**Product**
A folding camera quadcopter with GPS, obstacle sensing and a small water-mist outlet.

**Who and why**
- Leisure flyers who carry a drone in a day bag, film outdoors and want a visible mist effect.
- Sold as a low-priced gift, so owners are beginners.

**Volume and cost**
- 50,000 a year.
- Factory cost aim: 30 USD with battery.
- We make small moulded electronic goods. Final assembly is by hand with ordinary screwdrivers, and every side action in a tool must earn its cost.

**Size and mass**
- Folded: fits a 160 × 160 × 90 mm space. Folds by hand.
- Under 250 g ready to fly, the limit for the lightest class in many drone rules.
- Stands by itself on a table, open and folded.

**Performance**
- Supply 3.7 V nominal, 30 W average in flight.
- Flight time 0.16 h (just under 10 minutes) per charge.
- Carries 5 g of water for the mist.
- Camera view moves from level to straight down in flight, within 3 s. Live picture on a phone.
- Senses obstacles on all four sides.

**Use and service**
- Battery changed by hand without tools, with pushes up to 20 N. It must refuse to go in upside down.
- Charges from a standard USB-C cable.
- A broken rotor blade can be replaced at home with a small screwdriver.

**Environment and standards**
- Dry, calm weather outdoors. No rain rating.
- Water spilled at filling must not reach the electronics.
- Battery to pass IEC 62133.

## Design

**What 30 W and a 160 mm space allow**

I start with the rotors, because flight time and folded size pull them in opposite directions. At the 250 g limit the thrust is 2.45 N. Four 144 mm rotors sweep 0.065 m², and the ideal hover power is T^1.5/√(2ρA) = 9.7 W. That is a third of the 30 W budget, which small motors and blades can work with.

One-piece rotors would be simpler. Laid along the folded front arms, though, they could reach only 41 mm past the motor before they leave the 160 mm length. An 82 mm rotor needs 17 W ideal, or 57 % efficiency from battery to air, and I don't expect that at this size. So each blade gets its own pivot, 4.8 mm from the shaft. Spin pulls it straight, a knock lets it swing, and one shoulder screw replaces it.

The energy follows: 30 W for 0.16 h is 4.8 Wh. A 1.2 Ah cell holds 4.4 Wh and fails. A 1.8 Ah cell holds 6.7 Wh, so the flight uses 72 % of it.

**Arms that cross when folded**

The motors sit 214 mm apart across at the front, 210 mm at the rear and 176 mm along, which leaves 32 mm between front and rear discs. That needs arms of 91 and 90 mm on pivots 87.5 mm apart. If all four lay at one height and folded end to end, each could be only about 33 mm long between pivot and motor. I let them cross instead. The front arms leave the body under the brow, with their beams' undersides at 35.6 mm; the rear arms leave low, and their blades top out at about 31.5 mm. On their way in, the front arms swing over the folded rear rotors with about 3 mm to spare.

The high front arms need long legs. Moulded feet carry the tail, and two skids under the belly carry the nose when it is folded. The rear arms must fold first, because a folded front leg stands just where an open rear arm lies.

**The fold joint**

Metal hinges would be stiffer, but the 30 USD aim rules out four of them. The ring of each arm turns on a 4.6 mm moulded post, half in the upper shell and half in the lower. A screw from below ties the halves together, and these same four screws close the body.

Thrust runs parallel to the pivot, so it doesn't fold the arm. What does is the motor's reaction, 11 mN m at its peak. A stainless leaf spring drops into a notch cut 3° beyond each stop, so it keeps pressing the arm on the stop with about 40 mN m, an estimate still to be tested. Crossing the ring bends the spring 1.17 mm over a span of 21 mm; counted as a straight strip, that is 6 × 200,000 × 0.35 × 1.17/21² = 1,110 MPa. Full-hard 301 strip can yield from about 965 MPa, so I take 17-7PH, which yields at about 1,590 MPa once hardened and so works at 70 % of that. The open front arm stops on a shoulder of the lower shell, the rear arm on a block in the corner of its blister.

The arm is a channel open below, with a screwed cover. The mould opens straight, without a side action, and the three motor leads lie in the channel and leave through a window in the ring.

**Drives**

I buy 1503 outrunners wound for 3,400 rpm/V and drive the blades directly. Hover at 180 g takes 5,500 rpm, full throttle gives 7,200. Thrust goes with the square, so there is 1.7 times the hover lift. Torque at full throttle is the motor's lasting 9 mN m; hover needs 9/1.7 = 5.3 mN m. Each shaft runs in two miniature ball bearings. Four motors at 4 A and the rest take 17 A at most. The 15C cell gives 27 A, and fuse and connector are rated 20 A.

For the camera, a stabilised gimbal would take a large share of the cost aim. One micro servo tilts the head, and a moulded trunnion carries its other side. Even 4 g hung 10 mm off the axis asks 0.4 mN m, against 3 mN m lasting.

**Battery under, water behind**

The battery is the heaviest piece, so it lies low and slides in from the tail. A belly hatch would cut the lower shell where the arm loads run. The pack has about 0.25 mm a side in the frame's guides. Its latch is a tongue moulded under the closed floor, with barbs that overlap their catches by 1.2 mm in height. A finger reaches it through the belly. Bending the 23.5 mm tongue to its 2.2 mm stop strains it about 1 % (1.5 × 1.65 × 2.2/23.5²). Keels ahead of it keep out an upside-down pack. The USB-C socket, charger, fuse and protection belong on the pack's board, which is still drawn without them.

The tank sits above the battery's tail end. A pump and nozzle would add a motor and hoses; a wick feeding a 13 mm piezo mesh needs 1.5 W and nothing that turns. The room inside is about 13.6 × 19.2 × 21.5 mm, or 5.6 ml, less some 0.5 ml for the wick. A 3 mm foam washer squeezed to 2 mm seals the filler neck against the shell.

**Materials and tools**

At 50,000 a year steel moulds pay for themselves. Shells, frame, arms and covers are ABS, with skins mostly 1.2 to 1.45 mm thick. Blades are PA6, which takes knocks better. Slides remain only where the shape needs them: the filler neck, the battery's grip end and the four eyes of the obstacle turret. Tank and battery lids are welded ultrasonically. The springs are stamped from 17-7PH stainless strip and then hardened in an oven, the filler cap is EPDM. Each shell has its own parting steps so that the arm slots open with the mould.

**Wiring and assembly**

The main board lies on rubber grommets above the battery. The battery plug is screwed to the middle frame, so pushing the pack in doesn't load the board; only two soft 20 AWG leads run from the plug to the board. GPS sits under the hood, high and clear of the tank and turret. Its lead and the turret's lie in loops, long enough to plug in with the upper shell beside the body.

The flow camera, video module and camera go into the lower shell first, then the frame with lamps and plug, springs, arms, board, mist unit and upper shell. Four long screws follow from below. The turret clicks in, then come the filler cap, battery and blades. For service the filler cap comes out and those four screws open the body; the turret pulls off.

**Check against the brief**

- Folded size: met, about 140 × 138 × 79 mm of the 160 × 160 × 90 mm, with the blades laid back. The force to fold it by hand: to be tested.
- Mass under 250 g: met. A tally piece by piece gives about 202 g, or 207 g with water added, against a design mass of 180 g; to be weighed.
- Standing: met. Open it stands level; folded it leans about 3° nose down, with its weight between the skids, 17.5 mm ahead of the middle, and the feet, 50 mm behind it.
- 3.7 V: met by the single cell. 30 W and 0.16 h: to be tested in flight; the cell holds the energy.
- 5 g of water: to be tested. The wick, the lid's rim and the stopper leave about 5 ml, so there is no margin. If it holds less, the tank must grow: each millimetre of length adds 0.26 ml.
- Camera: met, 90° in 2 s at 45°/s, where 3 s is allowed. Live picture: to be tested.
- Obstacles: four infrared lamps look out to the four sides and share one receiver; range to be tested.
- Battery change without tools and one way up: met. Upside down, the keels stand 1.6 mm proud in 0.3 mm of room. Under a 20 N push the frame's stop rib sees about 10 MPa; ABS yields at about 40. The force to plug and unplug the pack: to be tested.
- USB-C charging: not shown until its socket and charger are drawn and tested. Blade change: met, with one cross-head screw reached from above.
- Spill and IEC 62133: to be tested.
- Cost: not costed; parts and labour must be priced before release. Moulded hinges, the single tilt axis and the shared closing screws serve it.
- Final assembly with screwdrivers: missed. Twelve motor leads and two battery leads are soldered to the main board. They need plugs, or the buyer must allow soldering, which is still to be asked.

These weak spots stay open. Play on the posts lets a front rotor tilt up about 2.7 mm, though thrust holds it at one end; closer bores must cut that. A folded front arm stops with its leg on the rear blister; pushed harder, it twists until its pod lies on the body, so it needs a stop nearer the ring. Nothing but the detent springs holds an arm open against its motor, and an arm that folds in flight brings the drone down. The springs stay clear of yield, but whether they still beat the 11 mN m after a lifetime of folding is to be tested before release; if not, each arm needs a positive lock, which isn't in the model yet. The lift ratio is 1.7 at 180 g and about 1.5 at 202 g, which at best suits calm air and must be proved in flight.

design.py (build123d, millimetres) builds the pieces and their assembly, and ends with product, the parts list, where each made piece names the folder of its shop programs. Its other words: bodies: what moves as one, the first standing still; joins: how the copies of a body hold; joints: a tree, each at 0 in the pose drawn; after: joints that move first; holds_by: the pair that keeps a setting, or hand, or load; stops: copies that meet at the end of a range; cables: drawn only; order: each copy with the way it comes from, and how far; show: about six seconds of the product at work; comes_out: pulls right out; bends: pressed aside as the other moves; limbs: a latch, tab or flap that bends as part of its piece; yearly: how many are made in a year; spec: the ratings, loads, sizes and flows of such a product; drives: what moves each axis; tools: tool points with their payload; balances: it walks, flies, swims or balances. Part 1 of 3:

FILE: design.py
"""Smartfy folding GPS camera quadcopter with obstacle turret and mist outlet. +x is its right, +y its nose."""
import math
from functools import cache

from build123d import *


# ---- moulding and fastening
WALL = 1.2
DRAFT, RIB_DRAFT, SHUT_DRAFT = 1.0, 0.6, 3.0
PILOT, SCREW_HOLE, HEAD_WELL, BOSS = 1.36, 1.9, 3.7, 3.6  # for 1.7 mm thread-forming screws
DIRECTOR = (0.5, 0.3)  # width and height of the ridge that melts in an ultrasonic weld

# ---- axes: fold pivot, angle of the open arm from +x, pivot to rotor, travel of the fold, heights of the ring's underside and of the pod's underside and top
FRONT = dict(pivot=(28.5, 42), angle=30.4, length=91, fold=-115.3, ring=34.4, under=35.6, pod=45.8)
REAR = dict(pivot=(25.5, -45.5), angle=-28.2, length=90, fold=107, ring=9.9, under=9.9, pod=19.9)
TILT_Y, TILT_Z = 55, 27.5  # camera axis

# ---- upper shell; rows: y, half width at the seam, height of the crease, half width of the back, height of its edge
BACK_ROWS = [(-72, 20.2, 51.5, 13.3, 55.0), (-58, 20.6, 49.6, 13.5, 56.7), (-44, 20.8, 47.6, 13.5, 57.7), (-30, 20.8, 46.2, 13.5, 58.3),
             (-16, 20.8, 45.6, 13.5, 58.6), (-2, 20.8, 46.0, 13.5, 58.4), (12, 20.8, 46.6, 13.5, 57.7), (26, 20.8, 46.8, 13.5, 56.4)]
CROWN = 0.8
SEAM_Z, JAMB_Z, SLOT_FLOOR, BROW_UNDER, BROW_SKIRT, BROW_TOP, LIP_Z = 14.5, 18, 34, 42.6, 39.6, 49, 48
HOOD_SEAM = 14
UPPER_WALL = 1.3
TAIL_PLAN = [(13, -71.2, 0), (23.5, -53.5, 0)]
TAIL_PROFILE = [(-72, 0), (-69, 52, 4), (-64.5, 57.4, 4), (-45, 66), (40, 66), (40, 0)]
BROW_PLAN = [(17, 16.8, 0), (30.2, 31.5, 6), (32, 45, 20), (33, 61.3, 4.5), (17, 68.4, 40), (0, 70.2, 50)]
BLISTER_PLAN = [(16, -57, 0), (33, -55, 6), (33.6, -44, 12), (31.4, -33, 5.5), (16, -30, 0)]
BLISTER_TOP, BLISTER_SLOPE = 22.2, 7
WALL_END = [(-59.3, LIP_Z), (-57.6, SEAM_Z)]
SEAM_LINE = [(4, SEAM_Z), (16.6, 17), (18.2, SLOT_FLOOR)]
UPPER_PARTING = [(-150, LIP_Z), *WALL_END, *SEAM_LINE, (18.8, BROW_UNDER), (51, BROW_UNDER), (54, BROW_SKIRT), (150, BROW_SKIRT)]
LOWER_PARTING = [(-150, JAMB_Z), (-58, JAMB_Z), (-57.75, SEAM_Z), SEAM_LINE[0], *((y + 0.15, z) for y, z in SEAM_LINE[1:]), (150, SLOT_FLOOR)]
GPS_Y, GPS_Z, GPS_SIZE = 38, 45, 18
GPS_SLOT = (-5, 31.4, 7.8, 3.6)  # x, y, length, width: it passes the lead's JST SH plug, 7.0 x 2.8

# ---- hood; rows as for the upper shell
HOOD_ROWS = [(12, 24.3, 40.8, 13.5, 57.7), (24, 24.3, 44.0, 13.2, 56.6), (36, 24.3, 47.1, 12.5, 55.0), (48, 24.3, 49.0, 11.5, 52.8), (61, 24.3, 48.3, 10.5, 49.7)]
HOOD_PLAN = [(18.4, HOOD_SEAM + 0.2, 0), (20.3, 50, 7), (11, 58.4, 14), (0, 59.8, 30)]
HOOD_WALL = 1.45
SCOOP, SCOOP_DEPTH = [(8, 17, 1.5), (10.3, 40, 2)], 0.45
HOOD_SCREW, HOOD_PIN = (13.5, 33), (8, 19)

# ---- lower shell; rows: y, height of the keel, height of the chine
BELLY_ROWS = [(-66, 5, 10.6), (-52, 5, 10.6), (-38, 5, 10.6), (-24, 5, 10.6), (-10, 5, 10.5), (4, 4.8, 10.1), (18, 6.6, 11.9), (32, 11.2, 16.5), (46, 15.2, 20.5), (60, 19, 24.3)]
BELLY_HALF, KEEL_HALF, CHIN_Y = 20.3, 14.8, 47
BELLY_PLAN = [(15, -62.8, 2), (24, -55.6, 0)]
BELLY_PROFILE = [(-66, 60), (-66, 12.3), (-53, 3.6), (70, 3.6), (70, 60)]
LUG_PLAN = [(12, 12, 0), (31, 30.5, 8), (36.6, 42.5, 7.5), (31.6, 55.8, 0), (12, 55.8, 0)]
CHEEK = (27.4, 40, 60.2, 23)  # half width, from y, to y, underside
CAMERA_BAY = (10, 42)  # half width, rear wall
FOOT, SKID, PILASTER = (21, -50), (13.6, 17.5), (28.6, 31.4)
VENT_Y, VENT_PITCH, VENTS = -36.5, 5, 6
RAIL_X, GUIDE_LEAD = (10.6, 11.8), (0.7, 3)  # the pack's rails; depth and length of the flare at the mouth of its guides
FINGER_WINDOW = (7.5, -40.5)  # half width and front edge, under the pack's latch
FLOW_Y, FLOW_Z, VIDEO_Y, VIDEO_Z = -4, 6.8, 26, 19

# ---- middle frame and main board
FRAME_Z = 31.3
FRAME_TOP = FRAME_Z + WALL
FRAME_PLAN = [(17.6, -57.6, 0), (17.6, -54.1, 0), (15.6, -52.2, 0), (15.6, -31, 0), (18.9, -29, 1), (18.9, -25, 1), (15.6, -19, 0), (15.6, 15, 0), (19.25, 18.6, 0), (19.25, 26.5, 0), (23.3, 28.6, 1), (23.3, 46.5, 0),
              (25.7, 48, 0), (25.7, 58.5, 1), (11.6, 58.5, 0), (11.6, 40.2, 1.5)]
FRAME_SCREWS = [(16.9, -27), (15.5, 28.5)]
FRAME_WINDOWS = [(1.2, 10, -33, -20), (1.2, 10, -17.5, -5), (1.2, 10, -2.5, 9.5)]
BOARD_Z, BOARD_T, BOARD_HALF, BOARD_Y = 36, 1.0, 17.5, (-33, 31)
BOARD_SCREWS = [(13.2, -15), (13.2, 13)]
DAMPER_LIP, DAMPER_HOLE, SLEEVE_D = 0.7, 3.0, 2.3
MOTOR_PADS = {"front": [(15.9, 22.4), (15.9, 25.5), (15.9, 28.6)], "rear": [(15.9, -24.4), (15.9, -27.5), (15.9, -30.6)]}
SOCKETS = {"GPS": (-5, 14), "video": (-14.2, 4), "servo": (14.2, 4), "turret": (14.2, -5.5), "mist": (0, -29.6), "lamps": (-5.5, 7.9)}
ANTENNA_PAD, WIFI_ANTENNA = (-16, -9), (19.5, 15.5)  # x, y on the board; y, z on the right guide of the pack
RELIEF = (2.4, 9, 1.2)  # silicone over the motor leads' solder joints
PLUG_X, PLUG_Y, PLUG_Z, PLUG_PITCH = 4.5, (13.1, 18.7), 28, 4.4
PLUG_SCREWS = [(PLUG_X + k * 6.9, 16.8) for k in (-1, 1)]
POWER_D, POWER_HOLE = 1.8, 2.6  # 20 AWG silicone leads, and the holes by which they pass the main board without touching it
POWER_WAYS = [(PLUG_X + k * PLUG_PITCH / 2, 16.2) for k in (-1, 1)]
POWER_PADS = [(x + 1.3, 5.2) for x, _ in POWER_WAYS]
NOSE_LAMP, TAIL_LAMP, LAMP_SEAT = (18, 57.2, 36.8), (14.2, -53.4, 36.3), 3.05  # x, y of the flange's front, z

# ---- arms; rows: distance from the pivot, height of the top over the ring's underside
ARM_HALF, RING_R, RING_H, POD_R = 5.0, 6.2, 7.8, 10.5
FLARE, FLARE_SPAN = 4, (63, 90)  # the beam widens into the pod
FRONT_ROWS = [(0, 7.6), (9, 7.6), (18, 7.9), (27, 9.3), (36, 10.4), (45, 10.8), (54, 10.9), (63, 10.9), (72, 10.9), (81, 10.9), (90, 10.9)]
REAR_ROWS = [(0, 7.6), (9, 7.6), (18, 8.4), (27, 9.6), (36, 10.0), (45, 10.0), (54, 9.9), (63, 9.8), (72, 9.7), (81, 9.6), (90, 9.5)]
LEG = dict(top=(8.4, 9.8), tip=(3.4, 5.2), lean=(3.0, 3.6))
POST_D, POST_SPLIT, BUSH_D, SILL_H = 4.6, 4.6, 6.9, 4.0  # the lower half of a post stands higher than the detent spring
ROOT_WALL, ROOT_SPAN = 2.6, (18, 36)  # the side walls thicken toward the ring
WIRE_WINDOW = {True: (112, 235), False: (120, 205)}  # front, rear: degrees from the beam
WIRE_CHANNEL = {True: (-15, 130), False: (-15, 142)}  # everywhere else the eye is solid from its bore to the ring
SHOULDER = dict(along=(3.8, 8.8), deep=5.2, high=4, core=2.2)  # stops a front arm when open
BUTTRESS = dict(along=(5.5, 12), half=10, high=3)  # fills the blister's corner behind and under a rear arm, and stops it when open
WEB_T, WEB_NOTCH, WEBS = 1.8, (3.2, 2.9), {True: [8], False: [8, 12.7]}  # webs across an arm where it meets a stop
SPIGOT_H = 4  # ring on a leg's cover that stands in the pod
COVER_T, COVER_ROOT, COVER_SCREWS, CUP_DEPTH, CUP_FLOOR = 1.3, 9.4, (35, 72), 1.5, 1.1
LEAF = dict(t=0.35, high=3.6, half=11.6, nose=2.5, bend=1.4, at=7.05, seat=10.5)  # detent spring
LEAF_ROOM = (0.65, 2.6)  # width and length of the pocket in which a rear spring's end swings
NOTCH_FLOORS, NOTCH_HALF, NOTCH_FLANK = (5.4, 5.6), 0.45, 55  # radius of the open and the folded notch's floor, its half width, and half the angle between the flanks
NOTCH_LEAD, NOTCH_RAMP = 3, (0.9, 1.6)  # the lead is twice what the spring's end play takes up; depth and height of the ramp

# ---- motors and blades
BELL_D, BELL_H, BELL_GAP = 17.6, 6.2, 0.5
BASE_D, BASE_H, MOTOR_CIRCLE, LEAD_R, LEAD_D = 16.6, 1.8, 12, 6.4, 0.9  # the leads are 26 AWG in FEP
MOTOR_H = BASE_H + BELL_GAP + BELL_H
BEARING_Z = (0.4, 5.4)
BLADE_PIVOT, HUB_D, HUB_H, SHOULDER_D, BLADE_PLAY = 4.8, 5.2, 3.2, 2.4, 0.2
# rows: span, leading edge (y, z), trailing edge (y, z), thickness
BLADE_ROWS = [(1.4, 1.8, 2.0, -1.8, 1.5, 1.5), (5.5, 4.2, 3.4, -4.4, 1.3, 1.3), (11.5, 6.1, 4.6, -7.5, 0.3, 1.25), (20, 6.9, 4.4, -10.0, -1.9, 1.15), (29, 6.6, 3.4, -10.9, -2.6, 1.1),
              (38, 6.0, 2.2, -10.4, -2.7, 1.0), (47, 5.1, 1.0, -9.2, -2.6, 0.95), (55, 4.2, 0.0, -7.6, -2.5, 0.9), (62, 3.2, -0.9, -5.8, -2.4, 0.85), (67, 2.0, -1.6, -3.6, -2.4, 0.8)]
BLADE_LAND = 0.5
BLADE_SWING = (-127.4, 133.8)  # of an anticlockwise blade from straight, until it meets its neighbour and the neighbour's screw
# arm, side, hand (1 turns anticlockwise from above), direction of the first blade pivot, directions of the two blades
ROTORS = {"front right": (FRONT, 1, 1, 35, (130, -32)), "front left": (FRONT, -1, -1, 252, (210, 30)),
          "rear right": (REAR, 1, -1, 141, (154, -51)), "rear left": (REAR, -1, 1, 192, (118, -56))}

# ---- turret, from the underside of its cap
TURRET_Y, TURRET_Z, TURRET_H = -4.6, 63, 12.2
TURRET_PLAN = [(10.6, -12.6, 3), (10.6, 12.2, 3)]
TURRET_EAR = (13, 6, 10)  # reach, half length, height
EYE_Z, EYE_D, DOME_D, DOME_H = 6.3, 4.6, 5, 3.4
TURRET_SCREWS, TURRET_BOARD_Z, TURRET_BOARD = [(6.2, 8), (-6.2, -8.4)], 2.2, (9, -11, 10.6)
EMITTERS = [(0, 5.4), (90, 4.6), (180, 5.4), (270, 5)]  # direction and radius of the leads
LAMP_PITCH, RECEIVER_LEADS = 2.54, (1.5, 1.7)  # pitch of the lamps' leads; pitch and row of the receiver's
TURRET_PINS = [(k - 1.5) * 1.27 for k in range(4)]  # 1.27 mm pin header
CLIPS, CLIP_Y, CLIP_T, CLIP_BARB, CATCH_Z = {1: 5, -1: 3}, 5, 1.1, 0.6, 55  # width of the front and the rear clip, which key the turret
CLIP_TAPER, SLOT_THROAT, SLOT_FLARE = (0.7, 1.4), 57.9, 30  # depth and length of a clip's point; height and angle of its slot's mouth
SCREEN = (6.2, 8.2)  # bore and outside of the tube that hides the receiver from the lamps
COLLAR_Z, SPIGOT, TURRET_SOCKET = 60.4, (4, 3, 3), (2.9, 1.4, 53.5)

# ---- mist unit and button
FILLER_Y, FILLER_Z, FILLER_FLANGE, FILLER_TURN = -45.5, 58.7, 1.4, 25
NECK_D, NECK_BORE, VENT_D, GASKET, GASKET_SEAT = 8.2, 6, 0.8, (8.2, 11.6, 3), 56.7
MIST_Z, MIST_FACE, MIST_SPLIT, MIST_POST = 41.3, -64.6, -58.7, (10.4, -65.8)
TANK_HALF, TANK_Y, TANK_TOP, TANK_EAR = 8.3, (-60.2, -37.2), 54.7, 1.6
DISC_D, DISC_T, DISC_SEAT, WICK_D, WICK_PRELOAD = 13, 0.7, -62.6, 5, 0.4
DISC_Y = (DISC_SEAT + TANK_Y[0] - DISC_T) / 2
BOOT, DISC_LEAD_SLOT = (10.8, 15, 2.9), 2.4  # bore, outside and free thickness of the silicone boot on the disc's rim
SILL_LEAD, SILL_NIB = (0.9, 2.6), (2.4, 1)  # height and length of the ramp over the battery's door; width and height of the nib under the outlet
BUTTON_Y, BUTTON_D, BUTTON_SEAT, BUTTON_TOP, BUTTON_TRAVEL, SWITCH_H = 23.3, 5.6, 54.6, 58, 0.25, 7
BUTTON_PLAY = 0.5  # under the hood, so that the switch is never pressed by the stack of tolerances

# ---- battery
PACK_HALF, PACK_Y, PACK_Z, PACK_WALL = 14, (-62, 12.9), (11.3, 30), 1.05
PACK_FACE = [(0, -63.8, 40), (14.85, -62.7, 0.4), (14.85, -61.3, 0)]
GRIP, PACK_CREASE = (10.4, 13, 19.6), 22.2  # half width, from z, to z; groove across the face
GRIP_RIBS = [-3 + 3 * k for k in range(4)]
PACK_LEAD, LID_LEAD, KEEL = (1.4, 2.4), (0.5, 1), (4.9, 6, 9.7)  # height and length of the lead-ins; the keels' x, x and underside
TONGUE_HALF, TONGUE_Y, TONGUE_UNDER, TONGUE_T = 6, (-54, -30.5), (6.6, 6.95), (1.1, 1.65)  # the latch, at its tip and at its root
WING_HALF, WING_Y, LEDGE, LATCH_STOP, LATCH_LIFT = 8, (-50.35, -47), (1.4, 4.8), 2.2, 4.8  # its barbs; length and underside of its pulling ledge; its travel at the tip, and in degrees
CATCH_Y, CATCH_TOP = (-54.5, -51.3, -50.5), 7.85  # foot and head of the ramp, and the face that holds a barb 1.2 deep
CATCH_PLAY = 0.6  # beside the tongue and the keels: more than the pack's play in its guides
CELL, CELL_Y, CELL_Z = (25, 49, 16), -59.35, PACK_Z[0] + PACK_WALL
CELL_END = CELL_Y + CELL[1]
CELL_PAD, PAD_ROOM, BULKHEAD = (24, 2, 12), 1.5, (1.1, 25.6)  # foam at each end of the cell, and the room that it has; thickness and top of the wall ahead of it
PACK_BOARD, PACK_BOARD_Z, USB_X, CELL_PADS = (12.6, -7.6, 11.6), 25, -6.6, [(-9.2, -4.4), (-4.6, -4.4)]
PACK_LEDGES, THERMISTOR_PAD = (-1.4, 3), (-6.4, 3.1)
CHARGE_LAMP, CHARGE_PADS = (8.3, 4, 15.5), [(-10.4, 3.1), (-8.4, 3.1)]  # x, y, z of the flange's front: it shuts its hole in the floor, which lies uppermost while the pack charges

# ---- camera head about its axis
HEAD_HALF, HEAD_FRONT, HEAD_BACK, HEAD_SCREW, SENSOR_FACE = 9.6, 10, 5.5, 6.6, 3.5
TRUNNION_D, TRUNNION_END, LENS_D, SHAFT_FLATS = 5.4, 12.6, 6, (1.8, 2.4)
SERVO = (11.45, 25.45, 13.4, 6.2)  # from x, to x, length, thickness


SIDES = (1, -1)
AFT = Plane.XZ  # sketches across the fuselage: (x, z), heights count toward the tail


def tan(degrees):
    return math.tan(math.radians(degrees))


def polar(radius, degrees, about=(0, 0)):
    return (about[0] + radius * math.cos(math.radians(degrees)), about[1] + radius * math.sin(math.radians(degrees)))


def both(half):
    """A whole outline from the corners of its right half."""
    return [*half, *((-p[0], *p[1:]) for p in reversed(half) if p[0])]


def sided(points, side):
    return [(side * p[0], *p[1:]) for p in points]


def rect(x0, x1, y0, y1, r=0):
    return [(x0, y0, r), (x1, y0, r), (x1, y1, r), (x0, y1, r)]


def outline(points, grow=0.0, at=Plane.XY):
    """A closed wire through corners (u, v, radius), moved outward by grow."""
    spots = [Vector(p[0], p[1]) for p in points]
    way = math.copysign(1, sum(a.cross(b).Z for a, b in zip(spots, spots[1:] + spots[:1])))
    corners = []
    for k, p in enumerate(points):
        a, b = (spots[k] - spots[k - 1]).normalized(), (spots[(k + 1) % len(spots)] - spots[k]).normalized()
        corner = spots[k] + Vector(a.Y + b.Y, -a.X - b.X) * (way * grow / (1 + a.dot(b)))
        if len(p) < 3 or not p[2]:
            corners.append([corner])
            continue
        r, half = max(p[2] + grow * way * math.copysign(1, a.cross(b).Z), 0.25), math.acos(a.dot(b)) / 2
        corners.append([corner - a * r * math.tan(half), corner + (b - a).normalized() * r * (1 / math.cos(half) - 1), corner + b * r * math.tan(half)])
    corners, edges = [[at.from_local_coords(v) for v in c] for c in corners], []
    for c, after in zip(corners, corners[1:] + corners[:1]):
        edges += [Edge.make_three_point_arc(*c)] if len(c) == 3 else []
        edges.append(Edge.make_line(c[-1], after[0]))
    return Wire(edges)


def stack(points, levels, at=Plane.XY):
    """A ruled loft of one outline through levels (height, grow)."""
    return Solid.make_loft([outline(points, grow, at.offset(z)) for z, grow in levels], ruled=True)


def drafted(points, z0, z1, grow=0.0, draft=DRAFT, at=Plane.XY):
    """An outline drawn from z0 to z1, narrowing on the way."""
    return stack(points, [(z0, grow), (z1, grow - abs(z1 - z0) * tan(draft))], at)


def rib(x0, x1, y0, y1, tip, root, r=0, at=Plane.XY):
    """A rib that has its sizes at the tip and thickens toward the root."""
    return drafted(rect(x0, x1, y0, y1, r), tip, root, draft=-RIB_DRAFT, at=at)


def peg(x, y, d, tip, root, draft=RIB_DRAFT, at=Plane.XY):
    """A round boss or core pin that has its diameter at the tip and thickens toward the root."""
    plane, high = Plane(at.from_local_coords((x, y, tip)), z_dir=at.z_dir * (root - tip)), abs(root - tip)
    return Solid.make_cone(d / 2, d / 2 + high * tan(draft), high, plane) if draft else Solid.make_cylinder(d / 2, high, plane)


def bore(x, y, d, z0, z1, at=Plane.XY):
    return peg(x, y, d, z0, z1, 0, at)


def pilot(x, y, mouth, end, at=Plane.XY):
    """The cored hole for a thread-forming screw."""
    return peg(x, y, PILOT, mouth, end, -RIB_DRAFT, at)


def block(x0, x1, y0, y1, z0, z1):
    return Solid.make_box(abs(x1 - x0), abs(y1 - y0), abs(z1 - z0), Plane((min(x0, x1), min(y0, y1), min(z0, z1))))


def across(profile, grow=0.0, half=150, at=Plane.YZ):
    """A side view drawn right across the product."""
    return Solid.extrude(Face(outline(profile, grow, at.offset(-half))), at.z_dir * 2 * half)


def below(line, at=Plane.YZ):
    return across([*line, (line[-1][0], -100), (line[0][0], -100)], at=at)


def above(line, at=Plane.YZ):
    return across([*line, (line[-1][0], 150), (line[0][0], 150)], at=at)


def turned(profile, x=0, y=0):
    """A profile of (radius, z) turned about an upright axis."""
    return Solid.revolve(Face(outline(profile, at=Plane.XZ)), 360, Axis.Z).translate((x, y, 0))


def guide(side, y0, y1, tip, root):
    """A side guide of the pack, flared at its mouth."""
    x, (deep, long) = PACK_HALF + 0.25, GUIDE_LEAD
    return drafted(sided([(x + deep, y0), (x + deep + 1, y0), (x + WALL, y0 + long), (x + WALL, y1), (x, y1), (x, y0 + long)], side), tip, root, draft=-RIB_DRAFT)


def one(shape):
    return max(shape.solids(), key=lambda s: s.volume) if not isinstance(shape, list) else max(shape, key=lambda s: s.volume)


def back_loft(rows, grow, foot):
    """The arched back with its chamfers and upright sides."""
    side = lambda w, z: w - (z - SEAM_Z) * tan(DRAFT)
    return Solid.make_loft([outline(both([(side(w, foot), foot), (side(w, crease), crease, 3), (flat, edge, 2), (0, edge + CROWN, 120)]), grow, Plane.XZ.offset(-y))
                            for y, w, crease, flat, edge in rows])


@cache
def upper_skin(grow=0.0):
    """Fuselage, brow and blisters as one solid; a negative grow gives the room inside."""
    tail = drafted(both([*TAIL_PLAN, (TAIL_PLAN[-1][0], 24.5, 0)]), LIP_Z - 45, 70, grow + 45 * tan(DRAFT))
    body = back_loft(BACK_ROWS, grow, 8 + 2 * grow) & tail & across(TAIL_PROFILE, grow)
    body -= drafted(rect(-40, 40, HOOD_SEAM + grow, 60), BROW_TOP + grow, 70, draft=-DRAFT)
    brow = stack(both(BROW_PLAN), [(BROW_SKIRT - 1 + grow / 4, grow + 0.3), (BROW_TOP - 2.2 + 0.4 * grow, grow - 0.4), (BROW_TOP - 0.6 + 0.85 * grow, 0.8 * grow - 1.3), (BROW_TOP + grow, 0.4 * grow - 2.7)])
    roof = Plane((0, 0, BLISTER_TOP + REAR["pivot"][1] * tan(BLISTER_SLOPE)), x_dir=(1, 0, 0), z_dir=(0, tan(BLISTER_SLOPE), 1))
    levels = [(Plane.XY.offset(13 + grow / 4), grow), (roof.offset(0.6 * grow - 1.7), grow - 0.5), (roof.offset(0.9 * grow - 0.5), 0.8 * grow - 1.3), (roof.offset(grow), 0.5 * grow - 2.9)]
    return one(body + brow + [Solid.make_loft([outline(sided(BLISTER_PLAN, s), g, at) for at, g in levels], ruled=True) for s in (1, -1)])


@cache
def hood_skin(grow=0.0):
    return one(back_loft(HOOD_ROWS, grow, 30) & drafted(both(HOOD_PLAN), BROW_TOP + 2 * grow, 62, 0.85 * grow, 2))


@cache
def lower_skin(grow=0.0):
    """Belly, lugs, cheeks and blisters as one solid; a negative grow gives the room inside."""
    side, top = lambda z: BELLY_HALF + (z - SEAM_Z) * tan(DRAFT), 36 - 2 * grow
    belly = Solid.make_loft([outline(both([(KEEL_HALF, keel, 3), (side(chine), chine, 3), (side(top), top)]), grow, Plane.XZ.offset(-y)) for y, keel, chine in BELLY_ROWS])
    belly = belly & drafted(both([*BELLY_PLAN, (24, CHIN_Y, 0)]), 45, 0, grow + 0.5) & across(BELLY_PROFILE, grow)
    lug = [(35.5 - grow, grow), (28.6 - 0.4 * grow, grow - 0.3), (26 - 0.8 * grow, 0.7 * grow - 1.8), (24 - grow, 0.3 * grow - 5)]
    blister = [(16 - grow / 4, grow - 0.1), (8.7 - 0.4 * grow, grow - 0.3), (7.2 - 0.8 * grow, 0.7 * grow - 1.6), (6.1 - grow, 0.3 * grow - 4.4)]
    half, y0, y1, z = CHEEK
    cheeks = stack(rect(-half, half, y0, y1, 2.4), [(35 - grow, grow + 0.1), (z + 1.3 - grow, grow - 0.1), (z - grow, 0.3 * grow - 1.2)])
    body = belly + cheeks + [stack(sided(plan, s), levels) for plan, levels in ((LUG_PLAN, lug), (BLISTER_PLAN, blister)) for s in (1, -1)]
    return one(body - drafted(rect(-CAMERA_BAY[0], CAMERA_BAY[0], CAMERA_BAY[1], 90, 1), 42, 0, -grow - 0.15, -DRAFT))


def underside(arm, lift=0.0):
    """Side view of an arm's lower edge, from the pivot outward."""
    rise = arm["under"] - arm["ring"]
    return [(-40, lift), *([(9, lift), (22, rise + lift)] if rise else []), (140, rise + lift)]


def arm_half(s):
    return ARM_HALF + FLARE * (max(s - FLARE_SPAN[0], 0) / (FLARE_SPAN[1] - FLARE_SPAN[0])) ** 3


def root_extra(s):
    return (ROOT_WALL - WALL) * min(max((ROOT_SPAN[1] - s) / (ROOT_SPAN[1] - ROOT_SPAN[0]), 0), 1)


@cache
def arm_beam(front, grow=0.0):
    """The beam of an arm, along +x from its pivot, z = 0 under the ring."""
    section = lambda half, top: both([(half + 3 * tan(2), -3 + 2 * grow), (half - top * tan(2), top - 0.35, 2.2), (0, top, 12)])
    return Solid.make_loft([outline(section(arm_half(s) + root_extra(s) * grow / WALL, top), grow, Plane.YZ.offset(s)) for s, top in (FRONT_ROWS if front else REAR_ROWS)])


@cache
def arm_skin(front, grow=0.0):
    """Ring, beam and pod as one solid; a negative grow gives the room inside, under the motor's seat."""
    arm = FRONT if front else REAR
    top = arm["pod"] - arm["ring"] + (grow - BASE_H if grow else 0)
    pod = turned([(0, -2 + grow), (POD_R + grow + 0.25, -2 + grow), (POD_R - 0.55 + grow, top, 0.5), (0, top)], arm["length"])
    ring = turned([(0, -2.5 + grow), (RING_R + 1.28 * grow + 2.5 * tan(DRAFT), -2.5 + grow), (RING_R + 1.28 * grow - RING_H * tan(DRAFT), RING_H + grow), (0, RING_H + grow)])
    beam = arm_beam(front, grow) - peg(arm["length"], 0, BASE_D + 0.4 - 2 * grow, top, 20, 2) if grow else arm_beam(front)
    return one(beam + pod + ring)


def leg(grow=0.0, tip=0.0):
    """The tapered leg under a front pod, in the arm's frame, from the floor up."""
    x, z0, z1 = FRONT["length"], -FRONT["ring"], FRONT["under"] - FRONT["ring"] + 0.6 - grow
    mix = lambda a, b, z: a + (b - a) * (z - z0) / FRONT["under"]
    def section(z, more=0.0):
        long, wide, mid = mix(LEG["tip"][0], LEG["top"][0], z) / 2, mix(LEG["tip"][1], LEG["top"][1], z) / 2, x + mix(LEG["lean"][1], LEG["lean"][0], z)
        return outline(rect(mid - long, mid + long, -wide, wide, 1.4), grow + more, Plane.XY.offset(z))
    return Solid.make_loft([section(z0 + tip), section(z1)] if tip else [section(z0, -0.7), section(z0 + 0.8), section(z1)], ruled=True)


def blade_section(row, hand):
    """Leading edge, trailing edge, middle of the camber line and the normal of one blade section."""
    s, y0, z0, y1, z1, _ = row
    lead, trail = Vector(s, hand * y0, z0), Vector(s, hand * y1, z1)
    chord = lead - trail
    up = Vector(0, -chord.Z, chord.Y).normalized() * hand
    return lead, trail, lead - chord * 0.42 + up * chord.length * 0.035, up


def blade_loft(hand):
    wires = []
    for row in BLADE_ROWS:
        lead, trail, mid, up = blade_section(row, hand)
        land = Vector(0, 0, BLADE_LAND / 2)
        faces = [Edge.make_spline([lead + land * k, mid + up * k * row[5] / 2, trail + land * k][::k], parameters=[0, 0.42, 1] if k > 0 else [0, 0.58, 1]) for k in (1, -1)]
        wires.append(Wire([faces[0], Edge.make_line(trail + land, trail - land), faces[1], Edge.make_line(lead - land, lead + land)]))
    return Solid.make_loft(wires)


def arm_place(arm, side):
    return Location((side * arm["pivot"][0], arm["pivot"][1], arm["ring"]), (0, 0, arm["angle"] if side > 0 else 180 - arm["angle"]))


def motor_spot(arm, side):
    x, y = polar(arm["length"], arm["angle"], arm["pivot"])
    return (side * x, y)


def bell_top(arm):
    return arm["pod"] + BELL_GAP + BELL_H


def blade_spot(name, k):
    arm, side, _, turn, _ = ROTORS[name]
    return (*polar(BLADE_PIVOT, turn + 180 * k, motor_spot(arm, side)), bell_top(arm))


def blade_places(hand):
    return [Location(blade_spot(name, k), (0, 0, r[4][k])) for name, r in ROTORS.items() if r[2] == hand for k in (0, 1)]


def pivots():
    return [(s * arm["pivot"][0], arm["pivot"][1], arm["ring"]) for arm in (FRONT, REAR) for s in SIDES]


def beside_arm(arm, turn, along, aside):
    """A place in plan, measured along and beside a right arm that is folded by turn."""
    return polar(aside, arm["angle"] + turn + 90, polar(along, arm["angle"] + turn, arm["pivot"]))


def arm_slot(side, floor, end, play):
    """The sector that a rear arm sweeps in its blister; its two ends are the stops."""
    half = ARM_HALF + play
    corners = [beside_arm(REAR, 0, 0, -half), beside_arm(REAR, 0, 22, -half), beside_arm(REAR, REAR["fold"] / 2, 26, 0), beside_arm(REAR, REAR["fold"], 22, half), beside_arm(REAR, REAR["fold"], 0, half)]
    return drafted(sided(corners, side), floor, end, draft=-SHUT_DRAFT)


def leaf_seat(arm, side, root):
    """Two corners that carry the ends of a detent spring."""
    (x, y), z, back, solids = arm["pivot"], arm["ring"] + 0.2, LEAF["at"] + LEAF["t"] / 2, []
    for k in SIDES:
        near, end = y + k * LEAF["seat"], y + k * (LEAF["half"] + 0.15)
        corner = [(x - back - 1.4, near), (x - back, near), (x - back, end), (x - back + 1.1, end), (x - back + 1.1, end + k * 1.2), (x - back - 1.4, end + k * 1.2)]
        base = rect(side * (x - back - 1.4), side * (x - back + 1.1), near, end + k * 1.2)
        solids.append(drafted(sided(corner, side), z, z + LEAF["high"], draft=RIB_DRAFT) + drafted(base, z, root, draft=-RIB_DRAFT))
    return solids


def leaf_pocket(side):
    """Room in the belly's chine for the tail end of a rear detent spring."""
    (x, y), z, (wide, long) = REAR["pivot"], REAR["ring"] + 0.2, LEAF_ROOM
    back, end = x - LEAF["at"] - LEAF["t"] / 2, y - LEAF["half"] - 0.15
    return drafted(rect(side * back, side * (back + wide), end, end + long), z, z + LEAF["high"], draft=-RIB_DRAFT)


def buttress(side):
    """A block across the blister's corner; the arm's slot cuts the stop's face and its sill out of it."""
    (near, far), half = BUTTRESS["along"], BUTTRESS["half"]
    plan = [beside_arm(REAR, 0, along, aside) for along, aside in ((near, -half), (far, -half), (far, half), (near, half))]
    return drafted(sided(plan, side), REAR["ring"] + BUTTRESS["high"], 4, draft=-RIB_DRAFT)


def upper_openings():
    return [arm_slot(s, REAR["ring"] + RING_H + 0.35, 12, 0.25) for s in SIDES]


def gps_well(grow=0.0):
    half = GPS_SIZE / 2 + 0.2
    return drafted(rect(-half, half, GPS_Y - half, GPS_Y + half, 0.6), GPS_Z - grow, BROW_TOP + (1 if grow <= 0 else -0.3), grow, -DRAFT)


def turret_seat(grow=0.0):
    return drafted(rect(-SPIGOT[0], SPIGOT[0], TURRET_Y - SPIGOT[1], TURRET_Y + SPIGOT[1], 1.5), COLLAR_Z - SPIGOT[2] - grow, COLLAR_Z + 1, grow, 0)


def clip_slot(way, flare=0.0):
    half = CLIPS[way] / 2 + 0.3 + flare
    return rect(-half, half, TURRET_Y + way * (CLIP_Y - 0.6 - flare / 4), TURRET_Y + way * (CLIP_Y + CLIP_T + 0.2 + flare))


def clip_slots():
    return [drafted(clip_slot(way), SLOT_THROAT, CATCH_Z - 0.2, draft=-RIB_DRAFT) for way in CLIPS]


def clip_mouths():
    top = COLLAR_Z + 0.1
    return [Solid.make_loft([outline(clip_slot(way, (z - SLOT_THROAT) * tan(SLOT_FLARE)), at=Plane.XY.offset(z)) for z in (SLOT_THROAT, top)], ruled=True) for way in CLIPS]


def make_upper_shell():
    inside = upper_skin(-WALL / 2)
    with BuildPart() as shell:
        add(upper_skin())
        add(upper_skin(-UPPER_WALL), mode=Mode.SUBTRACT)
        add(below(UPPER_PARTING), mode=Mode.SUBTRACT)
        add(upper_openings(), mode=Mode.SUBTRACT)
        for x, y, z in pivots():  # upper half of each pivot post
            ceiling = BROW_TOP - UPPER_WALL if y > 0 else BLISTER_TOP - UPPER_WALL
            add((peg(x, y, POST_D + 1.4, z + RING_H + 0.2, ceiling + 2) & inside) + peg(x, y, POST_D - 0.08, z + POST_SPLIT, z + RING_H + 0.5))
            add(pilot(x, y, z + POST_SPLIT, ceiling - 0.2), mode=Mode.SUBTRACT)
        for s in SIDES:  # ribs that keep the detent springs down
            x, y = FRONT["pivot"][0] - LEAF["at"], FRONT["pivot"][1] + LEAF["seat"]
            add(rib(s * (x - 1.3), s * (x + 1.1), y - 2.4, y - 1, FRONT["ring"] + LEAF["high"] + 0.35, BROW_TOP - WALL / 2))
            x, y = REAR["pivot"][0] - LEAF["at"], REAR["pivot"][1] - LEAF["seat"]
            add(rib(s * (x - 0.8), s * (x + 1.6), y + 2.5, y + 3.9, REAR["ring"] + LEAF["high"] + 0.35, 56) & inside)
        add(gps_well(WALL))
        add(gps_well(), mode=Mode.SUBTRACT)
        x, y, long, wide = GPS_SLOT
        add(drafted(rect(x - long / 2, x + long / 2, y - wide / 2, y + wide / 2, 0.4), GPS_Z - 3, GPS_Z + 1, draft=0), mode=Mode.SUBTRACT)
        collar = rect(-SPIGOT[0] - WALL, SPIGOT[0] + WALL, TURRET_Y - SPIGOT[1] - WALL, TURRET_Y + SPIGOT[1] + WALL, 2.7)
        add([drafted(collar, COLLAR_Z, 58.4, draft=-DRAFT), drafted(collar, TURRET_SOCKET[2] + 1.5, 58.6, draft=-DRAFT)])
        for way, wide in CLIPS.items():  # sleeves that the turret's clips hook under
            add(rib(-wide / 2 - 1.7, wide / 2 + 1.7, TURRET_Y + way * (SPIGOT[1] + 0.5), TURRET_Y + way * (CLIP_Y + CLIP_T + 1.6), CATCH_Z + 0.05, 58.4))
        add(clip_slots() + clip_mouths(), mode=Mode.SUBTRACT)
        add([turret_seat(), drafted(rect(-TURRET_SOCKET[0], TURRET_SOCKET[0], TURRET_Y - TURRET_SOCKET[1], TURRET_Y + TURRET_SOCKET[1]), 50, 59, draft=0)], mode=Mode.SUBTRACT)
        add([peg(0, FILLER_Y, 11.4, FILLER_Z, FILLER_Z - 1.1, 10), peg(0, FILLER_Y, GASKET[1] + 0.2, GASKET_SEAT, FILLER_Z - 1.2)])
        add(bore(0, FILLER_Y, NECK_D + 0.4, 54, 61), mode=Mode.SUBTRACT)
        holes = [(0, BUTTON_Y, 3.4), *((s * HOOD_SCREW[0], HOOD_SCREW[1], SCREW_HOLE) for s in SIDES), *((s * HOOD_PIN[0], HOOD_PIN[1], 2.2) for s in SIDES)]
        add([bore(x, y, d, BROW_TOP - 2, BROW_TOP + 1) for x, y, d in holes], mode=Mode.SUBTRACT)
    return shell.part


def make_hood():
    with BuildPart() as hood:
        add(hood_skin())
        add(hood_skin(-HOOD_WALL), mode=Mode.SUBTRACT)
        add(drafted(both(SCOOP), BROW_TOP + 3, 62, draft=-20) - back_loft(HOOD_ROWS, -SCOOP_DEPTH, 30), mode=Mode.SUBTRACT)
        for s in SIDES:  # screw bosses and locating pins
            add(peg(s * HOOD_SCREW[0], HOOD_SCREW[1], BOSS, BROW_TOP, 58) & hood_skin(-0.8))
            add(pilot(s * HOOD_SCREW[0], HOOD_SCREW[1], BROW_TOP, BROW_TOP + 4.35), mode=Mode.SUBTRACT)
            add(peg(s * HOOD_PIN[0], HOOD_PIN[1], 1.9, BROW_TOP - UPPER_WALL, 56.5))
        add(peg(0, BUTTON_Y, BUTTON_D + 2.8, BUTTON_SEAT + BUTTON_PLAY, 59) & hood_skin(-0.8))
        add(bore(0, BUTTON_Y, BUTTON_D + 0.4, 50, 60), mode=Mode.SUBTRACT)
    return hood.part


def trunnion_notch(side):
    r = TRUNNION_D / 2 + 0.1
    x0, x1 = sorted((side * (CAMERA_BAY[0] - 1), side * (TRUNNION_END + 0.5 if side < 0 else SERVO[0] + 0.1)))
    return drafted(rect(x0, x1, TILT_Y - r, TILT_Y + r), TILT_Z, SLOT_FLOOR + 1, draft=-SHUT_DRAFT) + bore(TILT_Y, TILT_Z, 2 * r, x0, x1, Plane.YZ)


def lower_openings():
    door = drafted(rect(-PACK_HALF - 1.05, PACK_HALF + 1.05, -70, -59.5), PACK_Z[0] - 0.15, JAMB_Z + 1, draft=-SHUT_DRAFT)
    return [door, *(arm_slot(s, REAR["ring"] - 0.3, SEAM_Z + 1, 0) for s in SIDES)]


def make_lower_shell():
    inside, rail_z, way = lower_skin(-WALL / 2), PACK_Z[0] - 0.1, TONGUE_HALF + CATCH_PLAY
    with BuildPart() as shell:
        add(lower_skin())
        add([peg(s * FOOT[0], FOOT[1], 4, 0, 7.2, 11) for s in SIDES])
        add([drafted(rect(s * (SKID[0] - 0.8), s * (SKID[0] + 0.8), SKID[1] - 2.5, SKID[1] + 2.5, 0.6), 4, 8.6, draft=-12) for s in SIDES])
        add([turned([(0, 26), (1, 26), (2.2, 27.3), (2.35, SLOT_FLOOR + 1), (0, SLOT_FLOOR + 1)], s * PILASTER[0], PILASTER[1]) for s in SIDES])
        add(lower_skin(-WALL), mode=Mode.SUBTRACT)
        add([buttress(s) & inside for s in SIDES])
        add(above(LOWER_PARTING), mode=Mode.SUBTRACT)
        add(lower_openings(), mode=Mode.SUBTRACT)
        ribs = [rib(-TRUNNION_END + 0.3, -CAMERA_BAY[0] - 0.7, TILT_Y - 4.2, TILT_Y + 4.6, FRAME_Z, 22),
                rib(SERVO[0] + 6, SERVO[1] - 3, TILT_Y + SERVO[3] / 2 - SERVO[2] - 1.3, TILT_Y + SERVO[3] / 2 - SERVO[2] - 0.2, FRAME_Z, 15),  # servo pocket
                rib(SERVO[1] + 0.2, SERVO[1] + 1.5, TILT_Y - 1, TILT_Y + 1, FRAME_Z, 22),
                *(rib(x, x + 1.1, CHIN_Y - 0.5, CHEEK[2], TILT_Z - SERVO[3] / 2, 22) for x in (SERVO[0] + 2, SERVO[1] - 3)),
                rib(-4.5, 4.5, FLOW_Y - 4.5, FLOW_Y + 4.5, FLOW_Z, 4, 1)]
        foot, head, face = CATCH_Y
        catch = [(foot - 0.4, 4), (foot - 0.4, CATCH_TOP - (head - foot + 0.4) * tan(30)), (head, CATCH_TOP), (face, CATCH_TOP), (face, 4)]
        for s in SIDES:  # battery rails, catches and guides, frame bosses, spring seats and seam tongues
            ribs += [rib(s * RAIL_X[0], s * RAIL_X[1], -60.6, PACK_Y[1] - 3, rail_z, 4), rib(s * 6.4, s * 7.6, VIDEO_Y - 9, VIDEO_Y + 9, VIDEO_Z, 4)]
            ribs += [across(catch) & block(s * (way - 0.5), s * (RAIL_X[0] + 0.5), -70, 0, 0, 20)]
            ribs += [guide(s, y0, y1, JAMB_Z - 0.5, 4) for y0, y1 in ((-59.8, -34), (-20, FRAME_SCREWS[1][1] - 1 if s > 0 else PACK_Y[1] - 1))]
            ribs += [peg(s * x, y, BOSS, FRAME_Z, 4) for x, y in FRAME_SCREWS]
            ribs += [rib(s * x, s * 22, y - 0.9, y + 0.9, z, 4) for (x, y), z in zip(FRAME_SCREWS, (SEAM_Z - 0.2, 21))]
            ribs += leaf_seat(REAR, s, 4)
            ribs += [peg(s * x, y, BUSH_D, z - 0.1, z - 12) for x, y, z in pivots()[::2]]
        add((Part() + ribs) & inside)
        add([leaf_pocket(s) for s in SIDES], mode=Mode.SUBTRACT)
        for s in SIDES:
            add(rib(s * 18.15, s * 19.3, -14, -2, SEAM_Z + 2, 4) & (inside + block(-20, 20, -20, 0, 12, 20)))
            (near, far), deep, top = SHOULDER["along"], SHOULDER["deep"], FRONT["ring"] + SHOULDER["high"]
            shoulder = [beside_arm(FRONT, 0, along, ARM_HALF + aside) for along, aside in ((near, 0.06), (far, 0.06), (far, deep), (near, deep))]
            add(drafted(sided(shoulder, s), top, 22, draft=-RIB_DRAFT) - (block(s * 18, s * 40, 20, 60, 20, 32) - lower_skin(-WALL / 4)))
            x, y = beside_arm(FRONT, 0, (near + far) / 2 - 0.2, ARM_HALF + deep / 2)
            add(peg(s * x, y, SHOULDER["core"], top - 9, top + 1), mode=Mode.SUBTRACT)
            add(peg(s * FOOT[0], FOOT[1], 1.8, 4.5, -1, 1.5), mode=Mode.SUBTRACT)
        for x, y, z in pivots():  # lower half of each pivot post, with the well for its screw
            add(peg(x, y, POST_D + 0.08, z + POST_SPLIT, z - 0.5))
            add([peg(x, y, SCREW_HOLE, z - 1.4, z + POST_SPLIT + 1), peg(x, y, HEAD_WELL, z - 1.3, z - 16)], mode=Mode.SUBTRACT)
        add([trunnion_notch(s) for s in SIDES], mode=Mode.SUBTRACT)
        add([pilot(s * x, y, FRAME_Z, FRAME_Z - 6) for x, y in FRAME_SCREWS for s in SIDES], mode=Mode.SUBTRACT)
        with BuildSketch(Plane.XY.offset(3)):  # vents, the flow camera's window and the way of the latch
            with Locations(*((0, VENT_Y + k * VENT_PITCH) for k in range(VENTS))):
                Rectangle(13, 1.8)
            with Locations((0, FLOW_Y)):
                Circle(2.2)
            mouth, (half, end) = RAIL_X[0] - 0.1, FINGER_WINDOW
            add(Face(outline(both([(mouth, -70), (mouth, foot), (way, foot), (way, face + 0.6), (half, face + 1.8), (half, end, 3)]))))
        extrude(amount=rail_z - 2.9, mode=Mode.SUBTRACT)
    return shell.part


def lamp_notch(x, y, z):
    """The seat of a 3 mm lamp, open at the top."""
    return bore(x, z, LAMP_SEAT, -y - 2, -y + 2, AFT) + drafted(rect(x - LAMP_SEAT / 2, x + LAMP_SEAT / 2, y - 2, y + 2), z, BROW_UNDER, draft=-DRAFT)


def make_middle_frame():
    lid_y, lead_y = TANK_Y[1] + WALL + 0.15, POWER_WAYS[0][1]
    with BuildPart() as frame:
        add(drafted(both(FRAME_PLAN), FRAME_Z, FRAME_TOP, draft=0))
        with BuildSketch(Plane.XY.offset(FRAME_Z)):
            for x0, x1, y0, y1 in [*((s * w[0], s * w[1], *w[2:]) for w in FRAME_WINDOWS for s in SIDES), (-10, 10, 23, 37.6), (PLUG_X - 3.7, PLUG_X + 3.7, lead_y - 1.5, lead_y + 1.5)]:
                with Locations(((x0 + x1) / 2, (y0 + y1) / 2)):
                    RectangleRounded(abs(x1 - x0), y1 - y0, 0.8)
            with Locations(*((s * x, y) for x, y in FRAME_SCREWS for s in SIDES), *PLUG_SCREWS):
                Circle(SCREW_HOLE / 2)
        extrude(amount=WALL, mode=Mode.SUBTRACT)
        top, under = FRAME_TOP - 0.3, FRAME_Z + 0.3
        for s in SIDES:
            add([guide(s, y0, y1, FRAME_Z - 3.5, under) for y0, y1 in ((-57, -32), (-22, 21))])
            x, y, z = TAIL_LAMP
            add(rib(s * (x - 2.65), s * (x + 2.65), y - 1.15, y - 0.1, z + 1.5, top))
            add(rib(s * (TANK_HALF + 0.1), s * (TANK_HALF + 1.2), FILLER_Y - 4, FILLER_Y + 4, FRAME_TOP + 2.8, top))
            add([peg(s * x, y, BOSS, BOARD_Z - DAMPER_LIP, top) for x, y in BOARD_SCREWS])
            add([pilot(s * x, y, BOARD_Z - DAMPER_LIP, FRAME_Z) for x, y in BOARD_SCREWS], mode=Mode.SUBTRACT)
            add(leaf_seat(FRONT, s, top))
            add(rib(s * 17.95, s * 19.05, 19, 28.6, BROW_UNDER - 0.3, top))
            add(block(s * (CAMERA_BAY[0] + 0.15), s * (SERVO[0] + 0.3), TILT_Y - 2.7, TILT_Y + 2.7, TILT_Z + TRUNNION_D / 2 + 0.1 + (0.3 if s > 0 else 0), FRAME_TOP))
        add(block(SERVO[0] + 4, SERVO[0] + 5.2, TILT_Y - 8, TILT_Y + 2, TILT_Z + SERVO[3] / 2, under))
        nose = [(11.8, 40), (11.8, 58.3), (25.5, 58.3), (25.5, 54), (24.5, 54), (24.5, 57.3), (12.8, 57.3), (12.8, 39)]
        add(drafted([*nose, *sided(nose, -1)[::-1]], BROW_UNDER - 0.8, top, draft=-RIB_DRAFT))
        add(rib(-5, 5, lid_y, lid_y + 1.1, FRAME_TOP + 2.8, top))
        add([lamp_notch(s * x, y, z) for x, y, z in (NOSE_LAMP, TAIL_LAMP) for s in SIDES], mode=Mode.SUBTRACT)
        add(rib(-PACK_HALF - 0.8, -1, PACK_Y[1] + 0.05, PACK_Y[1] + 1.6, FRAME_Z - 2.8, under))  # stops the pack
        add(rib(-PACK_HALF - 0.8, PACK_HALF + 0.8, PLUG_Y[1] + 0.1, PLUG_Y[1] + 1.3, FRAME_Z - 3.3, under))  # backs the plug against the push of the pack
    return frame.part


def sector(radius, a0, a1):
    return [(0, 0), *(polar(radius, a0 + (a1 - a0) * k / 3) for k in range(4))]


def wire_window(front):
    return drafted(sector(9, *WIRE_WINDOW[front]), SILL_H, RING_H + 2, draft=-SHUT_DRAFT) - peg(0, 0, BUSH_D, RING_H + 3, SILL_H - 1)


def notch_plans(arm):
    """The open and the folded notch. The spring's nose lies at 180 degrees from +x, and would seat a little past each stop, so that it keeps the arm against the stop."""
    lead, plans = math.copysign(NOTCH_LEAD, arm["fold"]), []
    for seated, floor in zip((-lead, arm["fold"] + lead), NOTCH_FLOORS):
        turn = 180 - arm["angle"] - seated
        half = [polar(k * NOTCH_HALF, turn + 90, polar(floor, turn)) for k in SIDES]
        plans.append([*half, *(polar(2.2, turn - k * NOTCH_FLANK, corner) for k, corner in zip(SIDES, half[::-1]))])
    return plans


def detent_notches(arm):
    return [drafted(plan, -0.5, RING_H + 1, draft=-RIB_DRAFT) for plan in notch_plans(arm)]


def notch_ramp(arm):
    """A funnel under the notch of the open arm: it pushes the spring back as the arm is set on its post."""
    deep, high = NOTCH_RAMP
    return stack(notch_plans(arm)[0], [(-0.5, deep), (0, deep), (high, 0)])


def motor_screws(x=0):
    return [polar(MOTOR_CIRCLE / 2, a, (x, 0)) for a in (0, 120, 240)]


def cover_seat(arm):
    return arm["under"] - arm["ring"] + CUP_DEPTH


@cache
def arm_right(front):
    arm = FRONT if front else REAR
    x, top, seat = arm["length"], arm["pod"] - arm["ring"], cover_seat(arm) + CUP_FLOOR
    with BuildPart() as part:
        add(arm_skin(front))
        add(arm_skin(front, -WALL), mode=Mode.SUBTRACT)
        add(below(underside(arm), Plane.XZ), mode=Mode.SUBTRACT)
        add(bore(0, 0, 2 * RING_R - WALL, 0, RING_H - 0.7) - drafted(sector(12, *WIRE_CHANNEL[front]), RING_H, -1, draft=-DRAFT))
        add(peg(0, 0, BUSH_D, 0, RING_H - 0.5))
        add(wire_window(front), mode=Mode.SUBTRACT)
        add(turned([(0, 0), (POST_D / 2 + 0.45, 0), (POST_D / 2 + 0.19, 0.3), (POST_D / 2 + 0.1, RING_H - 0.2), (POST_D / 2 + 0.3, RING_H), (0, RING_H)]), mode=Mode.SUBTRACT)
        add([*detent_notches(arm), notch_ramp(arm)], mode=Mode.SUBTRACT)
        add(peg(x, 0, BASE_D + 0.3, top - BASE_H, top + 1, 2), mode=Mode.SUBTRACT)
        for s in COVER_SCREWS:
            add(peg(s, 0, BOSS, seat, 14) & arm_beam(front, -WALL / 2))
            add(pilot(s, 0, seat, seat + 5.7), mode=Mode.SUBTRACT)
        for s in WEBS[front]:  # webs take the push of the stops, and their notches guide the leads
            web = rib(s - WEB_T / 2, s + WEB_T / 2, -ARM_HALF, ARM_HALF, 0 if s < COVER_ROOT else COVER_T + 0.1, 12) & arm_beam(front, -WALL / 2)
            add(web - rib(s - 2, s + 2, -WEB_NOTCH[0] / 2, WEB_NOTCH[0] / 2, WEB_NOTCH[1], -1))
        for a in (60, -60):  # seats of the cover in the pod
            add(rib(POD_R - 2.8, POD_R - 1.1, -0.6, 0.6, arm["under"] - arm["ring"] + COVER_T + SPIGOT_H * front, top - BASE_H - 0.6).rotate(Axis.Z, a).translate((x, 0, 0)))
        with BuildSketch(Plane.XY.offset(top - BASE_H - 2)):
            with Locations(*motor_screws(x)):
                Circle(0.9)
            with Locations((x, 0)):
                Circle(2.2)
            with Locations((x - LEAD_R, 0)):
                SlotOverall(4.4, 2.4, rotation=90)
        extrude(amount=2.5, mode=Mode.SUBTRACT)
    return part.part


def mirrored(shape):
    with BuildPart() as part:
        add(shape)
        mirror(about=Plane.XZ, mode=Mode.REPLACE)
    return part.part


def make_front_right_arm():
    return arm_right(True)


def make_front_left_arm():
    return mirrored(arm_right(True))


def make_rear_right_arm():
    return arm_right(False)


def make_rear_left_arm():
    return mirrored(arm_right(False))


def leg_room(grow=0.0):
    return leg(grow - WALL, 6 - grow)

def arm_cover(arm, with_leg):
    x, under = arm["length"], arm["under"] - arm["ring"]
    edge = [(s, arm_half(s) - WALL - root_extra(s) - 0.22) for s in (COVER_ROOT, *(s for s, _ in FRONT_ROWS[2:]))]
    with BuildPart() as cover:
        with BuildSketch(Plane.XY.offset(-1)):
            with Locations((x, 0)):
                Circle(POD_R - WALL - 0.25)
            with BuildLine():
                sides = [Spline([(s, k * half) for s, half in edge]) for k in SIDES]
                for end in (0, 1):
                    Line(sides[0] @ end, sides[1] @ end)
            make_face()
        extrude(amount=6)
        add([below(underside(arm), Plane.XZ), above(underside(arm, COVER_T), Plane.XZ)], mode=Mode.SUBTRACT)
        add([peg(s, 0, HEAD_WELL + 2, cover_seat(arm) + CUP_FLOOR, under + 0.5) for s in COVER_SCREWS])
        add([peg(s, 0, HEAD_WELL, cover_seat(arm), under - 1) + bore(s, 0, SCREW_HOLE, under, 8) for s in COVER_SCREWS], mode=Mode.SUBTRACT)
        if with_leg:
            foot, top = under + COVER_T, under + COVER_T + SPIGOT_H  # the ring carries a side load on the leg into the pod's wall
            ring = turned([(7.55, foot - 0.2), (POD_R - WALL - 0.3, foot - 0.2), (POD_R - WALL - 0.58, top), (7.65, top)], x)
            add(ring - drafted(rect(x - 12, x, -5.6, 5.6), foot - 0.5, top + 1, draft=-DRAFT))
            add(leg())
            add(leg_room(), mode=Mode.SUBTRACT)
    return cover.part


def make_front_arm_cover():
    return arm_cover(FRONT, True)


def make_rear_arm_cover():
    return arm_cover(REAR, False)


def make_detent_spring():
    t, half, nose, r = LEAF["t"] / 2, LEAF["half"], LEAF["nose"], LEAF["bend"]
    face = lambda k, root, tip: [(k * t, -half), (k * t, -nose - k * t * tan(22.5), root), (nose + k * t * math.sqrt(2), 0, tip), (k * t, nose + k * t * tan(22.5), root), (k * t, half)]
    with BuildPart() as spring:
        extrude(Face(outline(face(1, r, r + 2 * t) + face(-1, r + 2 * t, r)[::-1])), amount=LEAF["high"], dir=(0, 0, 1))
    return spring.part


@cache
def make_blade_ccw():
    with BuildPart() as blade:
        add(blade_loft(1))
        Cylinder(HUB_D / 2, HUB_H, align=(Align.CENTER, Align.CENTER, Align.MIN))
        add(bore(0, 0, SHOULDER_D + 0.2, -1, HUB_H + 1), mode=Mode.SUBTRACT)
    return blade.part


def make_blade_cw():
    return mirrored(make_blade_ccw())


# ---- turret
def turret_skin(grow=0.0):
    reach, half, high = TURRET_EAR
    edge = lambda z: [(2 * grow, grow), (z - 0.8 + grow, grow - 0.2), (z - 0.25 + grow, grow - 0.45), (z + grow, grow - 1)]
    return one(stack(both(TURRET_PLAN), edge(TURRET_H)) + stack(rect(-reach, reach, -half, half, 1.6), edge(high)))


def turret_eyes():
    """The four openings, with the way that each looks."""
    reach = {0: TURRET_EAR[0], 90: TURRET_PLAN[1][1], 180: TURRET_EAR[0], 270: -TURRET_PLAN[0][1]}
    return [(a, bore(0, EYE_Z, EYE_D, reach[a] - 1.45, reach[a] + 30, Plane.YZ).rotate(Axis.Z, a)) for a, _ in EMITTERS]


def make_turret_cap():
    with BuildPart() as cap:
        add(turret_skin())
        add(turret_skin(-WALL), mode=Mode.SUBTRACT)
        add([peg(x, y, BOSS, TURRET_BOARD_Z + BOARD_T, TURRET_H - 0.6) for x, y in TURRET_SCREWS])
        add([pilot(x, y, TURRET_BOARD_Z + BOARD_T, TURRET_H - WALL - 0.2) for x, y in TURRET_SCREWS], mode=Mode.SUBTRACT)
        add(peg(0, 0, SCREEN[1], TURRET_BOARD_Z + BOARD_T, TURRET_H - 0.6))
        add(peg(0, 0, SCREEN[0], TURRET_H - WALL, TURRET_BOARD_Z), mode=Mode.SUBTRACT)
        add([eye for _, eye in turret_eyes()], mode=Mode.SUBTRACT)
        add(bore(0, 0, DOME_D + 0.2, TURRET_H - 2, TURRET_H + 1), mode=Mode.SUBTRACT)
    return cap.part


def turret_bore():
    return drafted(rect(-SPIGOT[0], SPIGOT[0], -SPIGOT[1], SPIGOT[1], 1.5), COLLAR_Z - TURRET_Z - SPIGOT[2] + 0.2, WALL + 1, -1.15, -RIB_DRAFT)


CLIP_KNEE = CATCH_Z - TURRET_Z + 0.2


def clip_back(z):
    """The outer face of a clip leans, because the mould's halves shut on each other beside it."""
    return (CLIP_Y + CLIP_T - (z - CLIP_KNEE) * tan(SHUT_DRAFT), z)


def turret_clip(way, wide):
    """A leg with a barb that is ramped both ways: the turret clicks in, and a firm pull takes it off."""
    inner, outer, tip = CLIP_Y, CLIP_Y + CLIP_T, CLIP_KNEE - 2.2
    deep, long = CLIP_TAPER
    side = [(inner - 0.5, 0.5), (inner - 0.05, tip + long), (inner + 0.3, tip), (outer - 0.3, tip), (outer + CLIP_BARB, CLIP_KNEE - 0.8), (outer + CLIP_BARB, CLIP_KNEE - 0.5), clip_back(CLIP_KNEE), clip_back(0.5)]
    return across(sided(side, way)) & stack(rect(-wide / 2, wide / 2, -10, 10), [(tip, -deep), (tip + long, 0), (1, 0.1)])


def clip_windows():
    """Openings in the plate, through which the mould reaches the barbs."""
    outer = CLIP_Y + CLIP_T
    side = [clip_back(2.2), clip_back(CLIP_KNEE), (outer + CLIP_BARB, CLIP_KNEE - 0.5), (outer + CLIP_BARB + 0.6, 2.2)]
    return [across(sided(side, way)) & drafted(rect(-wide / 2 - 0.1, wide / 2 + 0.1, -10, 10), CLIP_KNEE - 1, 3, draft=-SHUT_DRAFT) for way, wide in CLIPS.items()]


def make_turret_base():
    seat, spigot = COLLAR_Z - TURRET_Z, rect(-SPIGOT[0], SPIGOT[0], -SPIGOT[1], SPIGOT[1], 1.5)
    reach, half = TURRET_EAR[0] - 0.4, TURRET_EAR[1]
    with BuildPart() as base:
        add([drafted(plan, 0, WALL, -WALL - 0.15, 0) for plan in (both(TURRET_PLAN), rect(-reach, reach, -half, half, 1.6))])
        add(drafted(spigot, seat, 0.5, 0.9, -DRAFT))
        add(stack(spigot, [(seat - SPIGOT[2] + 0.2, -0.2), (seat - SPIGOT[2] + 0.5, -0.1), (seat + 0.2, -0.07)]))
        add([turret_clip(way, wide) for way, wide in CLIPS.items()])
        add(clip_windows(), mode=Mode.SUBTRACT)
        add([bore(x, y, BOSS + 0.4, 0.5, TURRET_BOARD_Z) for x, y in TURRET_SCREWS])
        add([bore(x, y, SCREW_HOLE, -1, 4) for x, y in TURRET_SCREWS], mode=Mode.SUBTRACT)
        add(turret_bore(), mode=Mode.SUBTRACT)
    return base.part


def bare_board(x0, x1, y0, y1, holes, corner=1.5):
    with BuildPart() as board:
        with BuildSketch():
            with Locations(((x0 + x1) / 2, (y0 + y1) / 2)):
                RectangleRounded(x1 - x0, y1 - y0, corner)
            for x, y, d in holes:
                with Locations((x, y)):
                    Circle(d / 2, mode=Mode.SUBTRACT)
        extrude(amount=BOARD_T)
    return board.part


def make_turret_board():
    half, y0, y1 = TURRET_BOARD
    return bare_board(-half, half, y0, y1, [(x, y, 2) for x, y in TURRET_SCREWS], 2)


def make_infrared_emitter():  # 3 mm lamp on bent leads
    high = EYE_Z - TURRET_BOARD_Z - BOARD_T
    with BuildPart() as lamp:
        with BuildSketch(Plane.XZ):
            add(Face(outline([(1, high), (6, high), (6, high + 1.5, 1.4), (1.9, high + 1.5), (1.9, high + 1.9), (1, high + 1.9)])))
        revolve(axis=Axis((0, 0, high), (1, 0, 0)))
        add([block(-0.25, 0.25, y - 0.25, y + 0.25, 0, high + 0.25) + block(0, 1.2, y - 0.25, y + 0.25, high - 0.25, high + 0.25) for y in (-LAMP_PITCH / 2, LAMP_PITCH / 2)])
    return lamp.part
